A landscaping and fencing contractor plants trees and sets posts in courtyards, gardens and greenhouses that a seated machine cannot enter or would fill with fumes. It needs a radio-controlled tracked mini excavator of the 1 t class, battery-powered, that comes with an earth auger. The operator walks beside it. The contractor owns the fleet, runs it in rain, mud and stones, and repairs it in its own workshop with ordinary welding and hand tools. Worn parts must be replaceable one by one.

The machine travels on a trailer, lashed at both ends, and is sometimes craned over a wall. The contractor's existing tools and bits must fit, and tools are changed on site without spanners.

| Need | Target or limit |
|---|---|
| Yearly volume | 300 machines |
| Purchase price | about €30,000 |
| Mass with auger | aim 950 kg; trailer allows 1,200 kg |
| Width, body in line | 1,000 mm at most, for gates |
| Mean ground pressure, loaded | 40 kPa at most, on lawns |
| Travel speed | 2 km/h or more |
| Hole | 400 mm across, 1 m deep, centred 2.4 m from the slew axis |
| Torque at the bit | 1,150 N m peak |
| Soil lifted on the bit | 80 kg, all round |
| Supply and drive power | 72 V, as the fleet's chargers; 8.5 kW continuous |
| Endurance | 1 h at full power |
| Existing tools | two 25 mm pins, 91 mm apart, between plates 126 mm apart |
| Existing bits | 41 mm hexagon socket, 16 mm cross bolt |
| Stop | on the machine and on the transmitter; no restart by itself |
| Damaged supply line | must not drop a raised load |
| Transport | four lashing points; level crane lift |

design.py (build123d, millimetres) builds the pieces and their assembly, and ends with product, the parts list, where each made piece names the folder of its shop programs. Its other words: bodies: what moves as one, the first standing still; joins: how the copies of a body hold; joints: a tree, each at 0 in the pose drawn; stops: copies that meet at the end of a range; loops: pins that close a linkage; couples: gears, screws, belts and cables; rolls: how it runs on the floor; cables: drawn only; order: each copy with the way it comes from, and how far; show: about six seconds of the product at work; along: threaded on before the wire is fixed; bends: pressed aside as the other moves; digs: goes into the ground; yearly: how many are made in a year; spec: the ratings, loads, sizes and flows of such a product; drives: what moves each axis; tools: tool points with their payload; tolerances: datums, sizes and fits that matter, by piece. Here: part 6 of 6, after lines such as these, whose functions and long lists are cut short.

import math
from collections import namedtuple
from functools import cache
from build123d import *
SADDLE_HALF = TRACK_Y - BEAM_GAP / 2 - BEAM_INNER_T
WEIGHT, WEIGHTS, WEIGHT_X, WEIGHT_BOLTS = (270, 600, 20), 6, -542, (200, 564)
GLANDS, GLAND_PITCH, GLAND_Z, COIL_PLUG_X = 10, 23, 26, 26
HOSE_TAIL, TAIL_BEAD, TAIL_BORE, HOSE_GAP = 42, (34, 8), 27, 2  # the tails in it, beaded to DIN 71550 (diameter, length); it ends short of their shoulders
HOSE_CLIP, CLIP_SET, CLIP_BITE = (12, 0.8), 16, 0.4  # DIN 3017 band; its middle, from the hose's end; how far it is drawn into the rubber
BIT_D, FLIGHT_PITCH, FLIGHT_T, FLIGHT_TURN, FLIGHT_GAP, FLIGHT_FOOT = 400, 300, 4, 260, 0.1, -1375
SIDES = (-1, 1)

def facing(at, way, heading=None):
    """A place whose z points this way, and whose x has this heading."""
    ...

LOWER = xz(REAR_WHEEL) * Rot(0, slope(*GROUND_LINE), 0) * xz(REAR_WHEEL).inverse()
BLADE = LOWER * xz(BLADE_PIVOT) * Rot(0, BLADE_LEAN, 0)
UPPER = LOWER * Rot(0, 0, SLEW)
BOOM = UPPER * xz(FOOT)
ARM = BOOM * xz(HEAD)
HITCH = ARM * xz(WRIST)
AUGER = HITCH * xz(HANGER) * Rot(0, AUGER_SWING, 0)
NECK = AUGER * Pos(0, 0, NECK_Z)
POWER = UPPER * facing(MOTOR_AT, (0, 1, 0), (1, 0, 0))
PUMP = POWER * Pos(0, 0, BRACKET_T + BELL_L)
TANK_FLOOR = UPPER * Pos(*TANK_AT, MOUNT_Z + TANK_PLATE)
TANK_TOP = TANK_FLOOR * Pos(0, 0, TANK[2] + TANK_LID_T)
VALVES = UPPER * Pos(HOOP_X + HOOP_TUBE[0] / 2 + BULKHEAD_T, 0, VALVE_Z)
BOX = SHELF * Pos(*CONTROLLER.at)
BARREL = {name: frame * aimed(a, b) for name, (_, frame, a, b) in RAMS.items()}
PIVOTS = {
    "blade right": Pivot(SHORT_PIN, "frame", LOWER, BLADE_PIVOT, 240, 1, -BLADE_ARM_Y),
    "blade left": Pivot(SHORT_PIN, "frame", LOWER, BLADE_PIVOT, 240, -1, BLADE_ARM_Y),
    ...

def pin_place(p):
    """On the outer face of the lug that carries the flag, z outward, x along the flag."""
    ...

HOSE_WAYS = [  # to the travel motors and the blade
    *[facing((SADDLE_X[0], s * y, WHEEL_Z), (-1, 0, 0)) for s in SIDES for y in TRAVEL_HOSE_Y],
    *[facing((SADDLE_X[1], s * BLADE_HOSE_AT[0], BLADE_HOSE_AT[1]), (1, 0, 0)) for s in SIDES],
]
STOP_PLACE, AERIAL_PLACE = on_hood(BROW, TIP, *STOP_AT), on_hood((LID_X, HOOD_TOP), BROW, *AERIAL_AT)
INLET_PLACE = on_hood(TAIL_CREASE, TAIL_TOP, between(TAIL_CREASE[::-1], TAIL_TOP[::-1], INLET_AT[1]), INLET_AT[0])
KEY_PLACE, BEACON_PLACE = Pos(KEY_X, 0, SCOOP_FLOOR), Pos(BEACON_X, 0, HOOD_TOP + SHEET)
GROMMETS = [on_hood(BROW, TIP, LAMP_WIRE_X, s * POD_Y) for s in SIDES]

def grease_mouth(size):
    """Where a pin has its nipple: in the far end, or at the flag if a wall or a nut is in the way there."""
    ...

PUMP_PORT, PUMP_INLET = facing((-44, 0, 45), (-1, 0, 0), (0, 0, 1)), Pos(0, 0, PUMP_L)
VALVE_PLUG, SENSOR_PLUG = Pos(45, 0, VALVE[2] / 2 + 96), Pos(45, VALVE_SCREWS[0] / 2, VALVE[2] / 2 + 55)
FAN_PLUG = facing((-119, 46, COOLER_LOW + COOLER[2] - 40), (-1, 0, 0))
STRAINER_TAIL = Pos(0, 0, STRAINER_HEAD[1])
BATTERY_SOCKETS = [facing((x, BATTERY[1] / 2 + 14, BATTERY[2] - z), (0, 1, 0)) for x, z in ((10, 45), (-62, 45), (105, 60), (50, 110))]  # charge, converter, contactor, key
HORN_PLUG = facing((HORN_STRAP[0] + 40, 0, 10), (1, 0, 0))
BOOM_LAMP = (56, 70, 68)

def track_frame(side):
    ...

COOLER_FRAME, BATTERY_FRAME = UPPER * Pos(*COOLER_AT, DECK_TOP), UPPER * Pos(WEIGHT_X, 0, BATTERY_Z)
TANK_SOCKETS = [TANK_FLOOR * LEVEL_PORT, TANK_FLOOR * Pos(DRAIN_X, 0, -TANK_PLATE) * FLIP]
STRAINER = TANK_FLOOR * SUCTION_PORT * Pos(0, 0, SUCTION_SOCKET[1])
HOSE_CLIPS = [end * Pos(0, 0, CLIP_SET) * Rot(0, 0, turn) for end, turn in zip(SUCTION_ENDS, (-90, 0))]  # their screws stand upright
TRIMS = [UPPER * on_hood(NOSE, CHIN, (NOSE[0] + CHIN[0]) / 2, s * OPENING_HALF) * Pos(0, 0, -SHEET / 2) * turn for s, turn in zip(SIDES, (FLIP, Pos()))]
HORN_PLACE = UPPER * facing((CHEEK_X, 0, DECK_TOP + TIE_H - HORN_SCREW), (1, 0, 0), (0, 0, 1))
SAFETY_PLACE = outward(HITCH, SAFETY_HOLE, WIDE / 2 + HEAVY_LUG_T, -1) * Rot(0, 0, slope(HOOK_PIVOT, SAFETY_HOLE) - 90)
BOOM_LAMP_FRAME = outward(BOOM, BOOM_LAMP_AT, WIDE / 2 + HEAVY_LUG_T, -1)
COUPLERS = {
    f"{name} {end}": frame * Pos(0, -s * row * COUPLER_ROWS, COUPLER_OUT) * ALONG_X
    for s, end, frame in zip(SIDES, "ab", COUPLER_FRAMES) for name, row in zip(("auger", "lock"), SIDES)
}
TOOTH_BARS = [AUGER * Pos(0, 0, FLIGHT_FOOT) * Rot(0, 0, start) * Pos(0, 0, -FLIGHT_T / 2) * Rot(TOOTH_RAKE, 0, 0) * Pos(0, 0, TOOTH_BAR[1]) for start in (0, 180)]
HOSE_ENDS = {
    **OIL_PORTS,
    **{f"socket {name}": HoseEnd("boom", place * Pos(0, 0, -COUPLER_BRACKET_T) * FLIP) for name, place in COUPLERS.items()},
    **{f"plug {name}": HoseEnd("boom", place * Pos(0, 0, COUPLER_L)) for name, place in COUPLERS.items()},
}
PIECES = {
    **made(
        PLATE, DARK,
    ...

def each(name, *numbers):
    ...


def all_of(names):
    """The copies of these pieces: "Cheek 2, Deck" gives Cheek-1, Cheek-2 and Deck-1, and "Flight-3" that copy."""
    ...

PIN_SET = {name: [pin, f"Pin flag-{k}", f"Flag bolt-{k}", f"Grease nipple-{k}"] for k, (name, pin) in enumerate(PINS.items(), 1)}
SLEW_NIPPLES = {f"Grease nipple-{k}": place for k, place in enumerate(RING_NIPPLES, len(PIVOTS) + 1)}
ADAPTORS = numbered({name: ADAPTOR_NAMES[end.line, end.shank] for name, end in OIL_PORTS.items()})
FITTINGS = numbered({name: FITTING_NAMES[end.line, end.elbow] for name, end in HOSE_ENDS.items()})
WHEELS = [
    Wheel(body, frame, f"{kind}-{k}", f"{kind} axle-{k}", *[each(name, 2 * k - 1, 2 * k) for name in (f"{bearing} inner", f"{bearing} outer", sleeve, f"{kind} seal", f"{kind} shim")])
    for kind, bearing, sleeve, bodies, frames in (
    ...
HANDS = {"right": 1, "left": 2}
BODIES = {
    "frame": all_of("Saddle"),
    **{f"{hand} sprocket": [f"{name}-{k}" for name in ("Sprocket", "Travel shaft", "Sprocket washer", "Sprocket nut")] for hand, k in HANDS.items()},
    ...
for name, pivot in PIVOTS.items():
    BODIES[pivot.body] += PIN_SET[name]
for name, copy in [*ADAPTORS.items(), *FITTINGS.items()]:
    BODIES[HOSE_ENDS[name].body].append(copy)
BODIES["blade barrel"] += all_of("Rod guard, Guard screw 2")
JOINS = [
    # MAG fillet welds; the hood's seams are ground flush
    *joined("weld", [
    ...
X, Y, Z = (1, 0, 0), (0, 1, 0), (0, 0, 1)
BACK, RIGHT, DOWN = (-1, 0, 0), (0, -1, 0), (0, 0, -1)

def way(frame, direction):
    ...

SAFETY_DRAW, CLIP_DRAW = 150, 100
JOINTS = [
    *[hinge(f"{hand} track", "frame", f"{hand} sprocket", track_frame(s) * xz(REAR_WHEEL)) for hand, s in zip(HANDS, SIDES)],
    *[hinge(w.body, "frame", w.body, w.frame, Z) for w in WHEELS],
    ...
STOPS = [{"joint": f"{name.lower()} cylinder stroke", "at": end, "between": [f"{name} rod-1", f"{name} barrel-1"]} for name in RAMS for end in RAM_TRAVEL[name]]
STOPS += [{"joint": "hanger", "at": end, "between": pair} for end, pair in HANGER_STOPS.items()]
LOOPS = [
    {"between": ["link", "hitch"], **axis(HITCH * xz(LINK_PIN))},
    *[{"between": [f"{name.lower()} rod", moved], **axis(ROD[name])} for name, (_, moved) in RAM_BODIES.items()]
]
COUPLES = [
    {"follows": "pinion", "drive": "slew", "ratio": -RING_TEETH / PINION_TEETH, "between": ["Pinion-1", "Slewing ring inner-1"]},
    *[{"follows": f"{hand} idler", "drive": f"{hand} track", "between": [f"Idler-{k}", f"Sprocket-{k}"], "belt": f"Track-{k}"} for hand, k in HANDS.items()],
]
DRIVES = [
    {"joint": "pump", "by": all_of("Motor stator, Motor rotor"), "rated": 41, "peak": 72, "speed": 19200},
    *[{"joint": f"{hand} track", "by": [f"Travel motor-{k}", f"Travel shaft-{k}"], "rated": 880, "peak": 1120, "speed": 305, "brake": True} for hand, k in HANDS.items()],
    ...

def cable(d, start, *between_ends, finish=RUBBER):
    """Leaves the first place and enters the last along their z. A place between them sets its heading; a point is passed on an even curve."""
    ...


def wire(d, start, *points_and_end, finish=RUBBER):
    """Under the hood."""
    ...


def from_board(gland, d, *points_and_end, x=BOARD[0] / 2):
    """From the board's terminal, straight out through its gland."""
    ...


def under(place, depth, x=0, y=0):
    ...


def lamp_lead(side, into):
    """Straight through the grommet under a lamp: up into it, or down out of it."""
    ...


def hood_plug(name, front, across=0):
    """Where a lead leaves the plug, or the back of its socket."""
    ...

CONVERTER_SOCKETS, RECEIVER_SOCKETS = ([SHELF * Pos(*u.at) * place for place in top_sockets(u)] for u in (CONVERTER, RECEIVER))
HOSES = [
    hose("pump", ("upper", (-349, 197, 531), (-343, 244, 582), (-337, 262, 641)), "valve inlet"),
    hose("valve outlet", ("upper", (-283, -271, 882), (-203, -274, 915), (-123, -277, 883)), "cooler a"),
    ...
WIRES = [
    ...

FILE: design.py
    from_board(1, 7, (-347, -60, 941), (-176, -205, 850), (-138, -236, 722), COOLER_FRAME * FAN_PLUG),
    from_board(2, 7, (-428, 44, 937), (-373, 110, 878), (-399, 180, 832), (-393, 234, 823), hood_plug("stop", False)),
    wire(7, hood_plug("stop", True), (-193, 197, 878), (-28, -204, 894), under(STOP_PLACE, 47, -5, -5)),
    wire(7, under(STOP_PLACE, 47, 5, -5), (114, -194, 864), (213, -43, 758), under(KEY_PLACE, 40, -5)),
    wire(6, BATTERY_FRAME * BATTERY_SOCKETS[3], (-471, 312, 787), (-428, 303, 786), (-399, 262, 787), hood_plug("key", False)),
    wire(6, hood_plug("key", True), (-186, 207, 864), (-22, -194, 893), under(STOP_PLACE, 47, -5, 5)),
    wire(6, under(STOP_PLACE, 47, 5, 5), (117, -173, 866), (226, -52, 752), under(KEY_PLACE, 40, 5)),
    from_board(3, 6, (-429, 55, 937), (-387, 129, 899), (-399, 187, 865), (-396, 225, 857), hood_plug("lamps", False, -4)),
    wire(6, hood_plug("lamps", True), (-99, 255, 924), (78, 269, 883), (216, 285, 819), *lamp_lead(1, True)),
    wire(6, *lamp_lead(1, False), (263, 221, 806), (279, -1, 749), (263, -219, 793), *lamp_lead(-1, True)),
    cable(
        6, ("upper", hood_plug("lamps", False, 4)),
        ("upper", (-397, 263, 858), (-397, 300, 872), (-356, 312, 902), (-290, 270, 950), (-178, 60, 964), (-21, -148, 877)),
        ("upper", (71, -173, 720), (144, -157, 613), (222, -109, 552), (340, -111, 574), (440, -115, 560)),
        ("boom", (20, -115, 170), (135, -62, 400), (235, -72, 660)), ("boom", BOOM_LAMP_FRAME * facing((0, -BOOM_LAMP[1] / 2, 20), RIGHT))
    ),
    from_board(4, 10, (-349, 18, 964), VALVES * VALVE_PLUG, x=COIL_PLUG_X + 6),
    from_board(5, 6, (-419, 109, 936), (-398, 183, 911), (-398, 222, 899), hood_plug("beacon", False, -4)),
    wire(6, hood_plug("beacon", True), (-244, 202, 905), (-287, 93, 969), (-421, 23, 985), (-510, 4, 1001), under(BEACON_PLACE, 0)),
    wire(
        6, hood_plug("beacon", False, 4), (-398, 262, 894), (-396, 302, 913), (-358, 311, 937), (-278, 273, 972),
        (-100, 170, 943), (50, 50, 900), (200, 10, 770), (250, 3, 650), HORN_PLACE * HORN_PLUG
    ),
    from_board(6, 6, (-347, 159, 940), VALVES * SENSOR_PLUG),
    from_board(7, 8, (-449, 138, 980), (-482, 222, 1018), RECEIVER_SOCKETS[0]),
    from_board(8, 10, (-444, 174, 980), (-504, 220, 1018), (-567, 231, 1010), CONVERTER_SOCKETS[1]),
    from_board(9, 7, (-433, 218, 943), (-438, 309, 900), BATTERY_FRAME * BATTERY_SOCKETS[2]),
]


# ---------------------------------------------------------------- the product: order of assembly
def put(names, frame=None, direction=Z, travel=150):
    """One step; a name with @ is a group that was built aside."""
    names = names if isinstance(names, list) else [names] if names[0] == "@" else all_of(names)
    return {"put": names, **({"from": way(frame, direction), "travel": travel} if frame else {})}


def built(name, steps, frame, direction=Z, travel=150):
    """A group is built aside, and then put in."""
    return [{"group": name, "steps": steps}, put("@" + name, frame, direction, travel)]


def led(names, frame, *moves):
    """A step with several moves, from its place outward."""
    return {**put(names), "path": [way(frame, move) for move in moves]}


def with_nuts(panel, nuts, side):
    return built(panel.lower(), [put(panel), put(each("Hood nut", *nuts), UPPER, Z, 30)], UPPER, (0, side, 0))


def inward(name, frame, travel=150, first=1):
    """A right and a left copy, each from its side."""
    return [put([f"{name}-{first + k}"], frame, (0, s, 0), travel) for k, s in enumerate(SIDES)]


def bushed(name, first, frame):
    return inward(name, frame, 60, first)


def pinned(*names):
    """The flag is welded to its pin aside; the pin goes in, then its bolt and its nipple."""
    steps = []
    for name in names:
        (pin, flag, bolt, nipple), place, size = PIN_SET[name], pin_place(PIVOTS[name]), PIVOTS[name].size
        steps += built(name + " pin", [put([pin]), put([flag], place, Z, 20)], place, Z, size[1] + 4)
        steps += [put([bolt], place, Z, 25), put([nipple], place * grease_mouth(size), Z, 15)]
    return steps


def fitted(*names, kinds=(ADAPTORS, FITTINGS)):
    """First the adaptors, with a socket spanner; then the hoses' nuts."""
    return [put([copy], HOSE_ENDS[name].port, Z, 15 + HOSE_ENDS[name].shank) for kind in kinds for name, copy in kind.items() if name.startswith(names)]


def under_the_gusset(hand, side):
    """A travel motor's adaptors and hoses go on from above, before the deck."""
    return [led(step["put"], LOWER, (15, 0, 0), (0, 0, 40), (0, -side * 90, 0), (0, 0, 200)) for step in fitted(hand)]


def wheel_steps(w, *more):
    """The room behind each seal is packed with grease."""
    layers = ((w.inner, w.outer), (w.seal,), (w.spacer,), *more)
    return [put([w.wheel]), put([w.axle], w.frame), *[put([pair[k] for pair in layer], w.frame, d, 50) for layer in layers for k, d in enumerate((DOWN, Z))]]


def running_gear(hand, side):
    k, frame, out, inside = HANDS[hand], track_frame(side), (0, side, 0), (0, -side, 0)
    fork, idler = [put([f"Fork yoke-{k}"]), *inward("Fork bar", frame, 20, 2 * k - 1)], WHEELS[3 + k]
    return [
        *[step for w in WHEELS[2 * k - 2:2 * k] for step in (*built(w.body, wheel_steps(w), frame, DOWN), put(w.shim, frame, DOWN, 50))],
        put(each("Axle bolt", 4 * k - 3, 4 * k - 1), frame, out, 30), put(each("Axle bolt", 4 * k - 2, 4 * k), frame, inside, 30),
        *built(f"{hand} idler and fork", [
            *fork, *built(f"{hand} idler", wheel_steps(idler, (idler.shim,)), frame, X, 200), *inward("Fork screw", frame, 30, 2 * k - 1),
            put([f"Tension rod-{k}"], frame, BACK, 30), put([f"Tension nut-{3 * k - 2}"], frame, BACK, 340), put([f"Tension nut-{3 * k - 1}"], frame, BACK, 80),
        ], frame, X, 620),
        put([f"Tension nut-{3 * k}"], frame, BACK, 60),
        put([f"Hatch cover-{k}"], frame, out, 20), put(each("Hatch screw", 2 * k - 1, 2 * k), frame, out, 20),
        put([f"Travel motor-{k}", f"Travel shaft-{k}"], frame, out, 250), put(each("Travel bolt", *range(4 * k - 3, 4 * k + 1)), frame, inside, SADDLE_HALF + 6),
        *[put([f"{name}-{k}"], frame, out, 110) for name in ("Sprocket", "Sprocket washer", "Sprocket nut")],
        *under_the_gusset(hand, side),
        {"put": [f"Track-{k}"], "in_place": "wound"},  # levered on with the idler run back, then tensioned through the hatch
    ]


def ram(name, frame, direction, travel=200):
    return put([f"{name} barrel-1", f"{name} rod-1"], frame, direction, travel)


LOWER_FRAME = [
    put("Saddle"), put("Saddle rib", LOWER, DOWN), put("Blade lug 4, Cylinder horn 2", LOWER, X), *inward("Beam wall", LOWER),
    put("Motor guard", LOWER, DOWN), put("Rear eye 2", LOWER, DOWN), put("Tail gusset 2", LOWER, BACK, 250), put("Pedestal", LOWER), put("Ring seat", LOWER),
    *inward("Anchor plate", LOWER), put("Beam right", LOWER, RIGHT), put("Beam left", LOWER, Y), put("Fork rail 8", LOWER, X, 300),
]
BLADE_STEPS = [
    put("Blade tube"), put("Mouldboard", BLADE, X), put("Cutting edge", BLADE, X), *inward("Blade end", BLADE),
    put("Push arm 2, Blade horn 2", BLADE, BACK), put("Lashing eye 2", BLADE),
    *inward("Blade boss", BLADE, 80), *bushed("Small bush", 1, BLADE), *bushed("Small bush", 3, BLADE),
]
DECK_STEPS = [put("Deck"), put("Deck pad", UPPER, DOWN), put("Cheek web, Cheek tie, Hoop", UPPER), put("Cheek 2", UPPER), put("Deck rib 2", UPPER), put("Bulkhead", UPPER, X)]
SLEW_STEPS = [put("Slew motor, Slew shaft"), put("Pinion", UPPER, DOWN, 50), put("Pinion washer", UPPER, DOWN, 20), put("Pinion screw", UPPER, DOWN, 30)]
CONTROLLER_STEPS = [
    put("Controller box"), put("Controller board", BOX, Z, 60), put("Board screw 6", BOX, Z, 60),
    put("Gland 10", BOX, X, 20), put("Controller lid", BOX, Z, 20), put("Lid screw 4", BOX, Z, 20)
]
POWER_STEPS = [
    led("Motor bracket", UPPER, (0, 0, 25), (0, -450, 0)), put("Buffer nut 4", UPPER), put("Motor stator, Motor rotor", POWER, DOWN, 280),
    put("Coupling", POWER, Z, 50), put("Bell housing", POWER), put("Motor screw 4", POWER, Z, 120),
    put("Pump body, Pump shaft", POWER, Z, 60), put("Pump screw 2", POWER, Z, 120),
]
TANK_STEPS = [
    put("Tank floor"), put("Tank foot 4", TANK_FLOOR, DOWN, 20),
    put("Tank baffle", TANK_FLOOR), put("Tank back", TANK_FLOOR, Z, 400), put("Tank front", TANK_FLOOR, Z, 400), put("Suction socket", STRAINER, Z, 20),
    *[put([f"Tank socket-{k}"], place, Z, 20) for k, place in enumerate(TANK_SOCKETS, 1)], put("Tank lid", TANK_TOP),  # then it is flushed through the filter's hole
    put("Suction strainer", STRAINER, Z, 170), put("Level eye", TANK_SOCKETS[0], Z, 30), put("Drain plug", TANK_SOCKETS[1], Z, 30),
    put("Return filter, Breather", TANK_TOP, Z, 260), put("Filter screw 2", TANK_TOP, Z, 70),
]
SUCTION_STEPS = [put("Suction hose"), *[put([f"Hose clip-{k}"], place, DOWN, 2 * CLIP_SET) for k, place in enumerate(HOSE_CLIPS, 1)]]  # tightened once the tank is on
BOOM_STEPS = [
    put("Boom side-1"), put("Foot boss", BOOM, Y), put("Boom belly", BOOM, Y), put("Knee rib, End rib", BOOM, Y), put("Boom back", BOOM, Y), put("Boom side-2", BOOM, Y),
    put("Lifting eye", BOOM), *inward("Knee plate", BOOM), *inward("Fork plate", BOOM), *inward("Coupler bracket", BOOM), *bushed("Large bush", 1, BOOM),
]
ARM_STEPS = [
    put("Arm side-1"), put("Arm boss, Rocker boss, Wide boss-1", ARM, Y), put("Arm belly, Arm back", ARM, Y),
    put("Arm side-2", ARM, Y), *inward("Heel plate", ARM), put("Thumb lug 2", ARM, DOWN),
    *bushed("Large bush", 3, ARM), *bushed("Small bush", 5, ARM), *bushed("Small bush", 7, ARM), put("Parking block", ARM, RIGHT), put("Parking bolt 2", ARM, RIGHT),
]
LINK_STEPS = [put("Wide boss-2"), *inward("Link plate", ARM), *inward("Link eye", ARM), *bushed("Small bush", 9, ARM), *bushed("Small bush", 15, ARM)]
HOOK_STEPS = [
    put("Wide boss-3"), *inward("Hook plate", HITCH), *bushed("Small bush", 11, HITCH),
    ram("Lock", BARREL["Lock"], BACK), put("Hook axle", HITCH, RIGHT), *inward("Circlip", HITCH, 20)
]
HITCH_STEPS = [
    put("Hitch plate-1"), put("Hitch tie 2", HITCH, Y), put("Hitch plate-2", HITCH, Y),
    *built("hook", HOOK_STEPS, HITCH, BACK, 250), *pinned("hook", "lock base")
]
CAN_STEPS = [
    put("Can"), put("Can flange", NECK, DOWN), put("Can cap", NECK), put("Hanger ear 2", NECK), put("Hanger boss", NECK, Y), *bushed("Small bush", 13, NECK),
]
NECK_STEPS = [
    put("Neck"), put("Taper cup-1, Taper cone-1", NECK), put("Taper cup-2, Taper cone-2", NECK, DOWN),
    put("Spindle", NECK, DOWN), put("Spindle seal", NECK, DOWN), put("Spindle nut", NECK), put("Neck dowel 2", NECK, Z, 20),
    put("Auger motor, Auger shaft", NECK), put(each("Neck screw", *range(7, 15)), NECK, DOWN, 220),
]
BIT_STEPS = [
    put("Bit stem"), put("Bit socket", AUGER), put("Flight-1, Flight-4", AUGER, DOWN, 400), put("Stem cap", AUGER, DOWN), put("Pilot", AUGER, DOWN),
    *[put([f"Flight-{k}"], AUGER, Z, 1000) for k in (2, 3)],
    *[
        step
        for k, bar in enumerate(TOOTH_BARS)
        for step in (
            put([f"Tooth bar-{k + 1}"], bar, RIGHT), put([f"Tooth stop-{k + 1}"], bar, Z, 30),
            *[put(each(name, *range(4 * k + 1, 4 * k + 5)), bar, Z, 30) for name in ("Tooth", "Tooth bolt")]
        )
    ],
]
DOOR_STEPS = [put("Service door"), put("Door lock, Door catch", UPPER, Y), put("Door nut", UPPER, RIGHT)]
FRONT_HOOD_STEPS = [
    put("Brow"), put("Lid", UPPER, BACK), put("Nose", UPPER, X, 400), *with_nuts("Side panel right", (1, 2, 3), -1), *with_nuts("Side panel left", (4, 5, 6), 1),
    put("Cooler shroud", UPPER, Y, 100), put("Shroud seal", UPPER, Y, 20), put("Load chart", UPPER, RIGHT, 20), put("Scoop", UPPER, DOWN, 600), put("Scoop back", UPPER, BACK),
    put("Pod back 2", UPPER), put("Lamp pod 2", UPPER), led("Grommet 2", UPPER * GROMMETS[0], (0, 0, 20), (100, 0, 0)),
    *[put([f"Work lamp-{k}", f"Work lamp lens-{k}"], UPPER, X) for k in (1, 2)], put("Lamp screw 4", UPPER, BACK, 20),
    put("Stop button, Stop button head", UPPER * STOP_PLACE), put("Panel nut-1", UPPER * STOP_PLACE, DOWN, 60),
    put("Key switch", UPPER), put("Panel nut-2", UPPER, DOWN, 60),
    put("Aerial", UPPER * AERIAL_PLACE), put("Aerial nut", UPPER * AERIAL_PLACE, DOWN, 500),
    *[put([f"Edge trim-{k}"], place, RIGHT, 20) for k, place in enumerate(TRIMS, 1)],
    *built("door", DOOR_STEPS, UPPER, Y), *[put([f"Hinge pin-{k}", f"Hinge cap-{k}"], UPPER, Y) for k in (1, 2)],
    put("Door cam", UPPER, RIGHT), put("Cam screw", UPPER, RIGHT),
]
TAIL_HOOD_STEPS = [
    put("Tail lid"), put("Tail panel", UPPER, BACK), *with_nuts("Tail side right", (7, 8), -1), *with_nuts("Tail side left", (9, 10), 1),
    put("Beacon base, Beacon dome", UPPER), put("Handle 2", UPPER), put("Beacon screw 3, Handle screw 4", UPPER, DOWN, 20),
    put("Charge inlet", UPPER * INLET_PLACE), put("Panel nut-3", UPPER * INLET_PLACE, DOWN, 30),
]
ORDER = [
    *LOWER_FRAME, *[put([f"Hose grommet-{k}"], LOWER * place, Z, 20) for k, place in enumerate(HOSE_WAYS, 1)], *running_gear("right", -1), *running_gear("left", 1),
    *built("blade", BLADE_STEPS, LOWER, X, 300), *pinned("blade right", "blade left"), ram("Blade", LOWER, Z), *pinned("blade base", "blade eye"),
    put("Rod guard", BARREL["Blade"]), put("Guard screw 2", BARREL["Blade"]),
    put("Swivel stem, Swivel body", LOWER), put("Swivel screw 4", LOWER), put("Slewing ring inner, Slewing ring outer", LOWER), put("Ring screw 16", LOWER, Z, 70),
    *built("deck", DECK_STEPS, UPPER), put("Deck bolt 16", UPPER, Z, 45), *[put([nipple], place, Z, 15) for nipple, place in SLEW_NIPPLES.items()],
    *built("torque plate", [put("Torque plate"), put("Torque bush 2", UPPER, Z, 20)], UPPER, Z, 50),
    put("Torque screw 2, Torque bolt 2", UPPER, Z, 45),
    put("Horn", UPPER, Z, 50), put("Horn screw", UPPER, BACK, 20),
    *built("slew drive", SLEW_STEPS, UPPER), put("Slew screw 4", UPPER, Z, 240), put("Slew valve", UPPER, Z, 30), put("Slew valve screw 4", UPPER, Z, 60),
    put("Buffer 4", UPPER, Z, 20), *POWER_STEPS, *built("suction line", SUCTION_STEPS, PUMP, Z, HOSE_TAIL + 5), {"group": "tank", "steps": TANK_STEPS},
    led("@tank", UPPER, (HOSE_TAIL + 5, 0, 0), (0, 0, 60), (0, 250, 0)), put("Tank bolt 4", UPPER, Z, 60),
    *built("valves", [put("Valve bank"), *fitted("valve", kinds=[ADAPTORS])], UPPER, Z, 400), put("Valve bolt 4", UPPER, BACK),
    *reversed(fitted("valve", kinds=[FITTINGS])), put("Hood plug 4, Charge plug, Aerial plug", UPPER, X, 30),
    put("Oil cooler", UPPER, RIGHT), put("Cooler screw 2", UPPER, Z, 400),
    *fitted("pump", "filter", "cooler", "slew", "swivel"), put("Belly cover", LOWER, DOWN, 20), put("Belly screw 4", LOWER, DOWN, 20),
    *[put([f"Rear weight-{k + 1}"], UPPER, BACK, 320) for k in range(WEIGHTS)], put("Battery", UPPER, BACK, 320), put("Battery bolt 4", UPPER, Z, 150),
    put("Tray", UPPER), put("Tray bolt 4", UPPER, Z, 25), put("Inverter, Converter, Receiver", UPPER),
    *built("controller", CONTROLLER_STEPS, UPPER), put("Unit screw 16", UPPER, Z, 100),
    *built("boom", BOOM_STEPS, UPPER, X), *pinned("foot"), ram("Boom", BARREL["Boom"], Z), *pinned("boom base", "boom eye"),
    *built("arm", ARM_STEPS, ARM, X), *pinned("head"), ram("Arm", BARREL["Arm"], Z), *pinned("arm base", "arm eye"), ram("Tool", ARM, Z), *pinned("tool base"),
    *built("link", LINK_STEPS, ARM, X), *inward("Rocker", ARM), *pinned("rocker", "knuckle"), put("Link washer 2", ARM, RIGHT), put("Link nut 2", ARM, RIGHT),
    *built("hitch", HITCH_STEPS, HITCH, X), *pinned("wrist", "link"),
    *built("cradle", [put("Cradle bridge"), *inward("Cradle plate", HITCH)], HITCH, X), *pinned("jaw", "latch"),
    put("Safety pin", SAFETY_PLACE, Z, SAFETY_DRAW), put("Safety clip", SAFETY_PLACE, BACK, CLIP_DRAW),
    *built("auger drive", [*CAN_STEPS, *built("neck", NECK_STEPS, NECK, DOWN, 220), put("Neck screw 6", NECK, DOWN, 220)], AUGER, DOWN), *pinned("hanger"),
    *built("bit", BIT_STEPS, AUGER, DOWN, 90), put("Cross bolt", AUGER, RIGHT), put("Cross nut", AUGER, Y),
    *[
        step
        for k, place in enumerate(COUPLERS.values(), 1)
        for step in (put([f"Coupler socket-{k}", f"Coupler plug-{k}"], place, Z, 30), put([f"Coupler nut-{k}"], place, DOWN, 30))
    ],
    *fitted("blade", "boom", "arm", "tool", "lock", "auger", "socket", "plug"),
    *[put(each(name, 2 * k + 1, 2 * k + 2), BOOM, (0, s, 0)) for name in ("Hose clamp", "Clamp bolt") for k, s in enumerate(SIDES)],
    put("Boom lamp, Boom lamp lens", BOOM, RIGHT), put("Boom lamp screw 2", BOOM, RIGHT),
    # Each hood comes with its leads hanging free. The tail's are drawn forward under the hoop and plugged in; the front's are plugged in through the door
    *built("tail hood", TAIL_HOOD_STEPS, UPPER, Z, 750), *built("front hood", FRONT_HOOD_STEPS, UPPER, Z, 750),
    *[led(each("Hood screw", *screws), UPPER, (0, 0, -26), (0, s * 400, 0)) for s, screws in zip(SIDES, ((1, 2, 3, 7, 8), (4, 5, 6, 9, 10)))],
]

product = {
    "name": "Radio-controlled tracked mini excavator with earth auger",
    "yearly": 300,
    "pieces": PIECES,
    "bodies": BODIES,
    "joins": JOINS,
    "joints": JOINTS,
    "stops": STOPS,
    "loops": LOOPS,
    "couples": COUPLES,
    "bends": [all_of("Safety clip, Safety pin")],
    "drives": DRIVES,
    # Soil on the bit, all round: over the side, at the longest reach with the bit clear of the ground, the machine tips at about 110 kg
    "tools": [{"on": "Bit stem-1", "at": tuple((AUGER * Pos(0, 0, FLIGHT_FOOT)).position), "payload_kg": 80}],
    "digs": all_of("Pilot, Stem cap, Bit stem, Flight 4, Tooth bar 2, Tooth stop 2, Tooth 8, Tooth bolt 8"),
    "cables": HOSES + WIRES,
    "order": ORDER,
    # The dowel holes are reamed through the neck with the can screwed to it; the can's are then opened to a slip fit
    "tolerances": {"together": [["Can flange", "Neck"]]},
    "rolls": {"along": X, "wheels": [[f"{hand} track", f"Sprocket-{k}"] for hand, k in HANDS.items()]},
    "show": [
        {"move": {"roll": 350, "blade": -26, "boom": -8, "hanger": 8, "slew": 22, **{f"roller {k}": 477 for k in range(1, 5)}}, "seconds": 1.3},
        {"move": {"blade": 0, "boom": 0, "hanger": 0}, "seconds": 0.8},
        {"move": {"boom": 0, "arm": 18.3, "tool": -8, "hanger": -10.3, "auger": 400}, "seconds": 1.1, "steady": True},
        {"move": {"boom": 4.5, "arm": 31, "tool": -20, "hanger": -15.5, "auger": 800}, "seconds": 1.1, "steady": True},
        {"move": {"boom": -1, "arm": 12, "tool": -6, "hanger": -5, "auger": 1100}, "seconds": 0.9, "steady": True},
        {"move": {"boom": -10, "arm": 0, "tool": 0, "hanger": 10, "slew": -20, "auger": 1440}, "seconds": 1.2},
    ],
    "spec": {
        "grams": 950000, "volts": 72, "watts": 8500, "loads": [{"joint": "auger", "newton_metres": 1150}],
        # The suction line; from the pump on, the oil runs inside bought units and their hoses
        "flows": [{"of": "oil", "bar": 1, "in": tuple((STRAINER * STRAINER_TAIL).position), "out": tuple((PUMP * PUMP_INLET).position), "bore": 25}],
    },
}
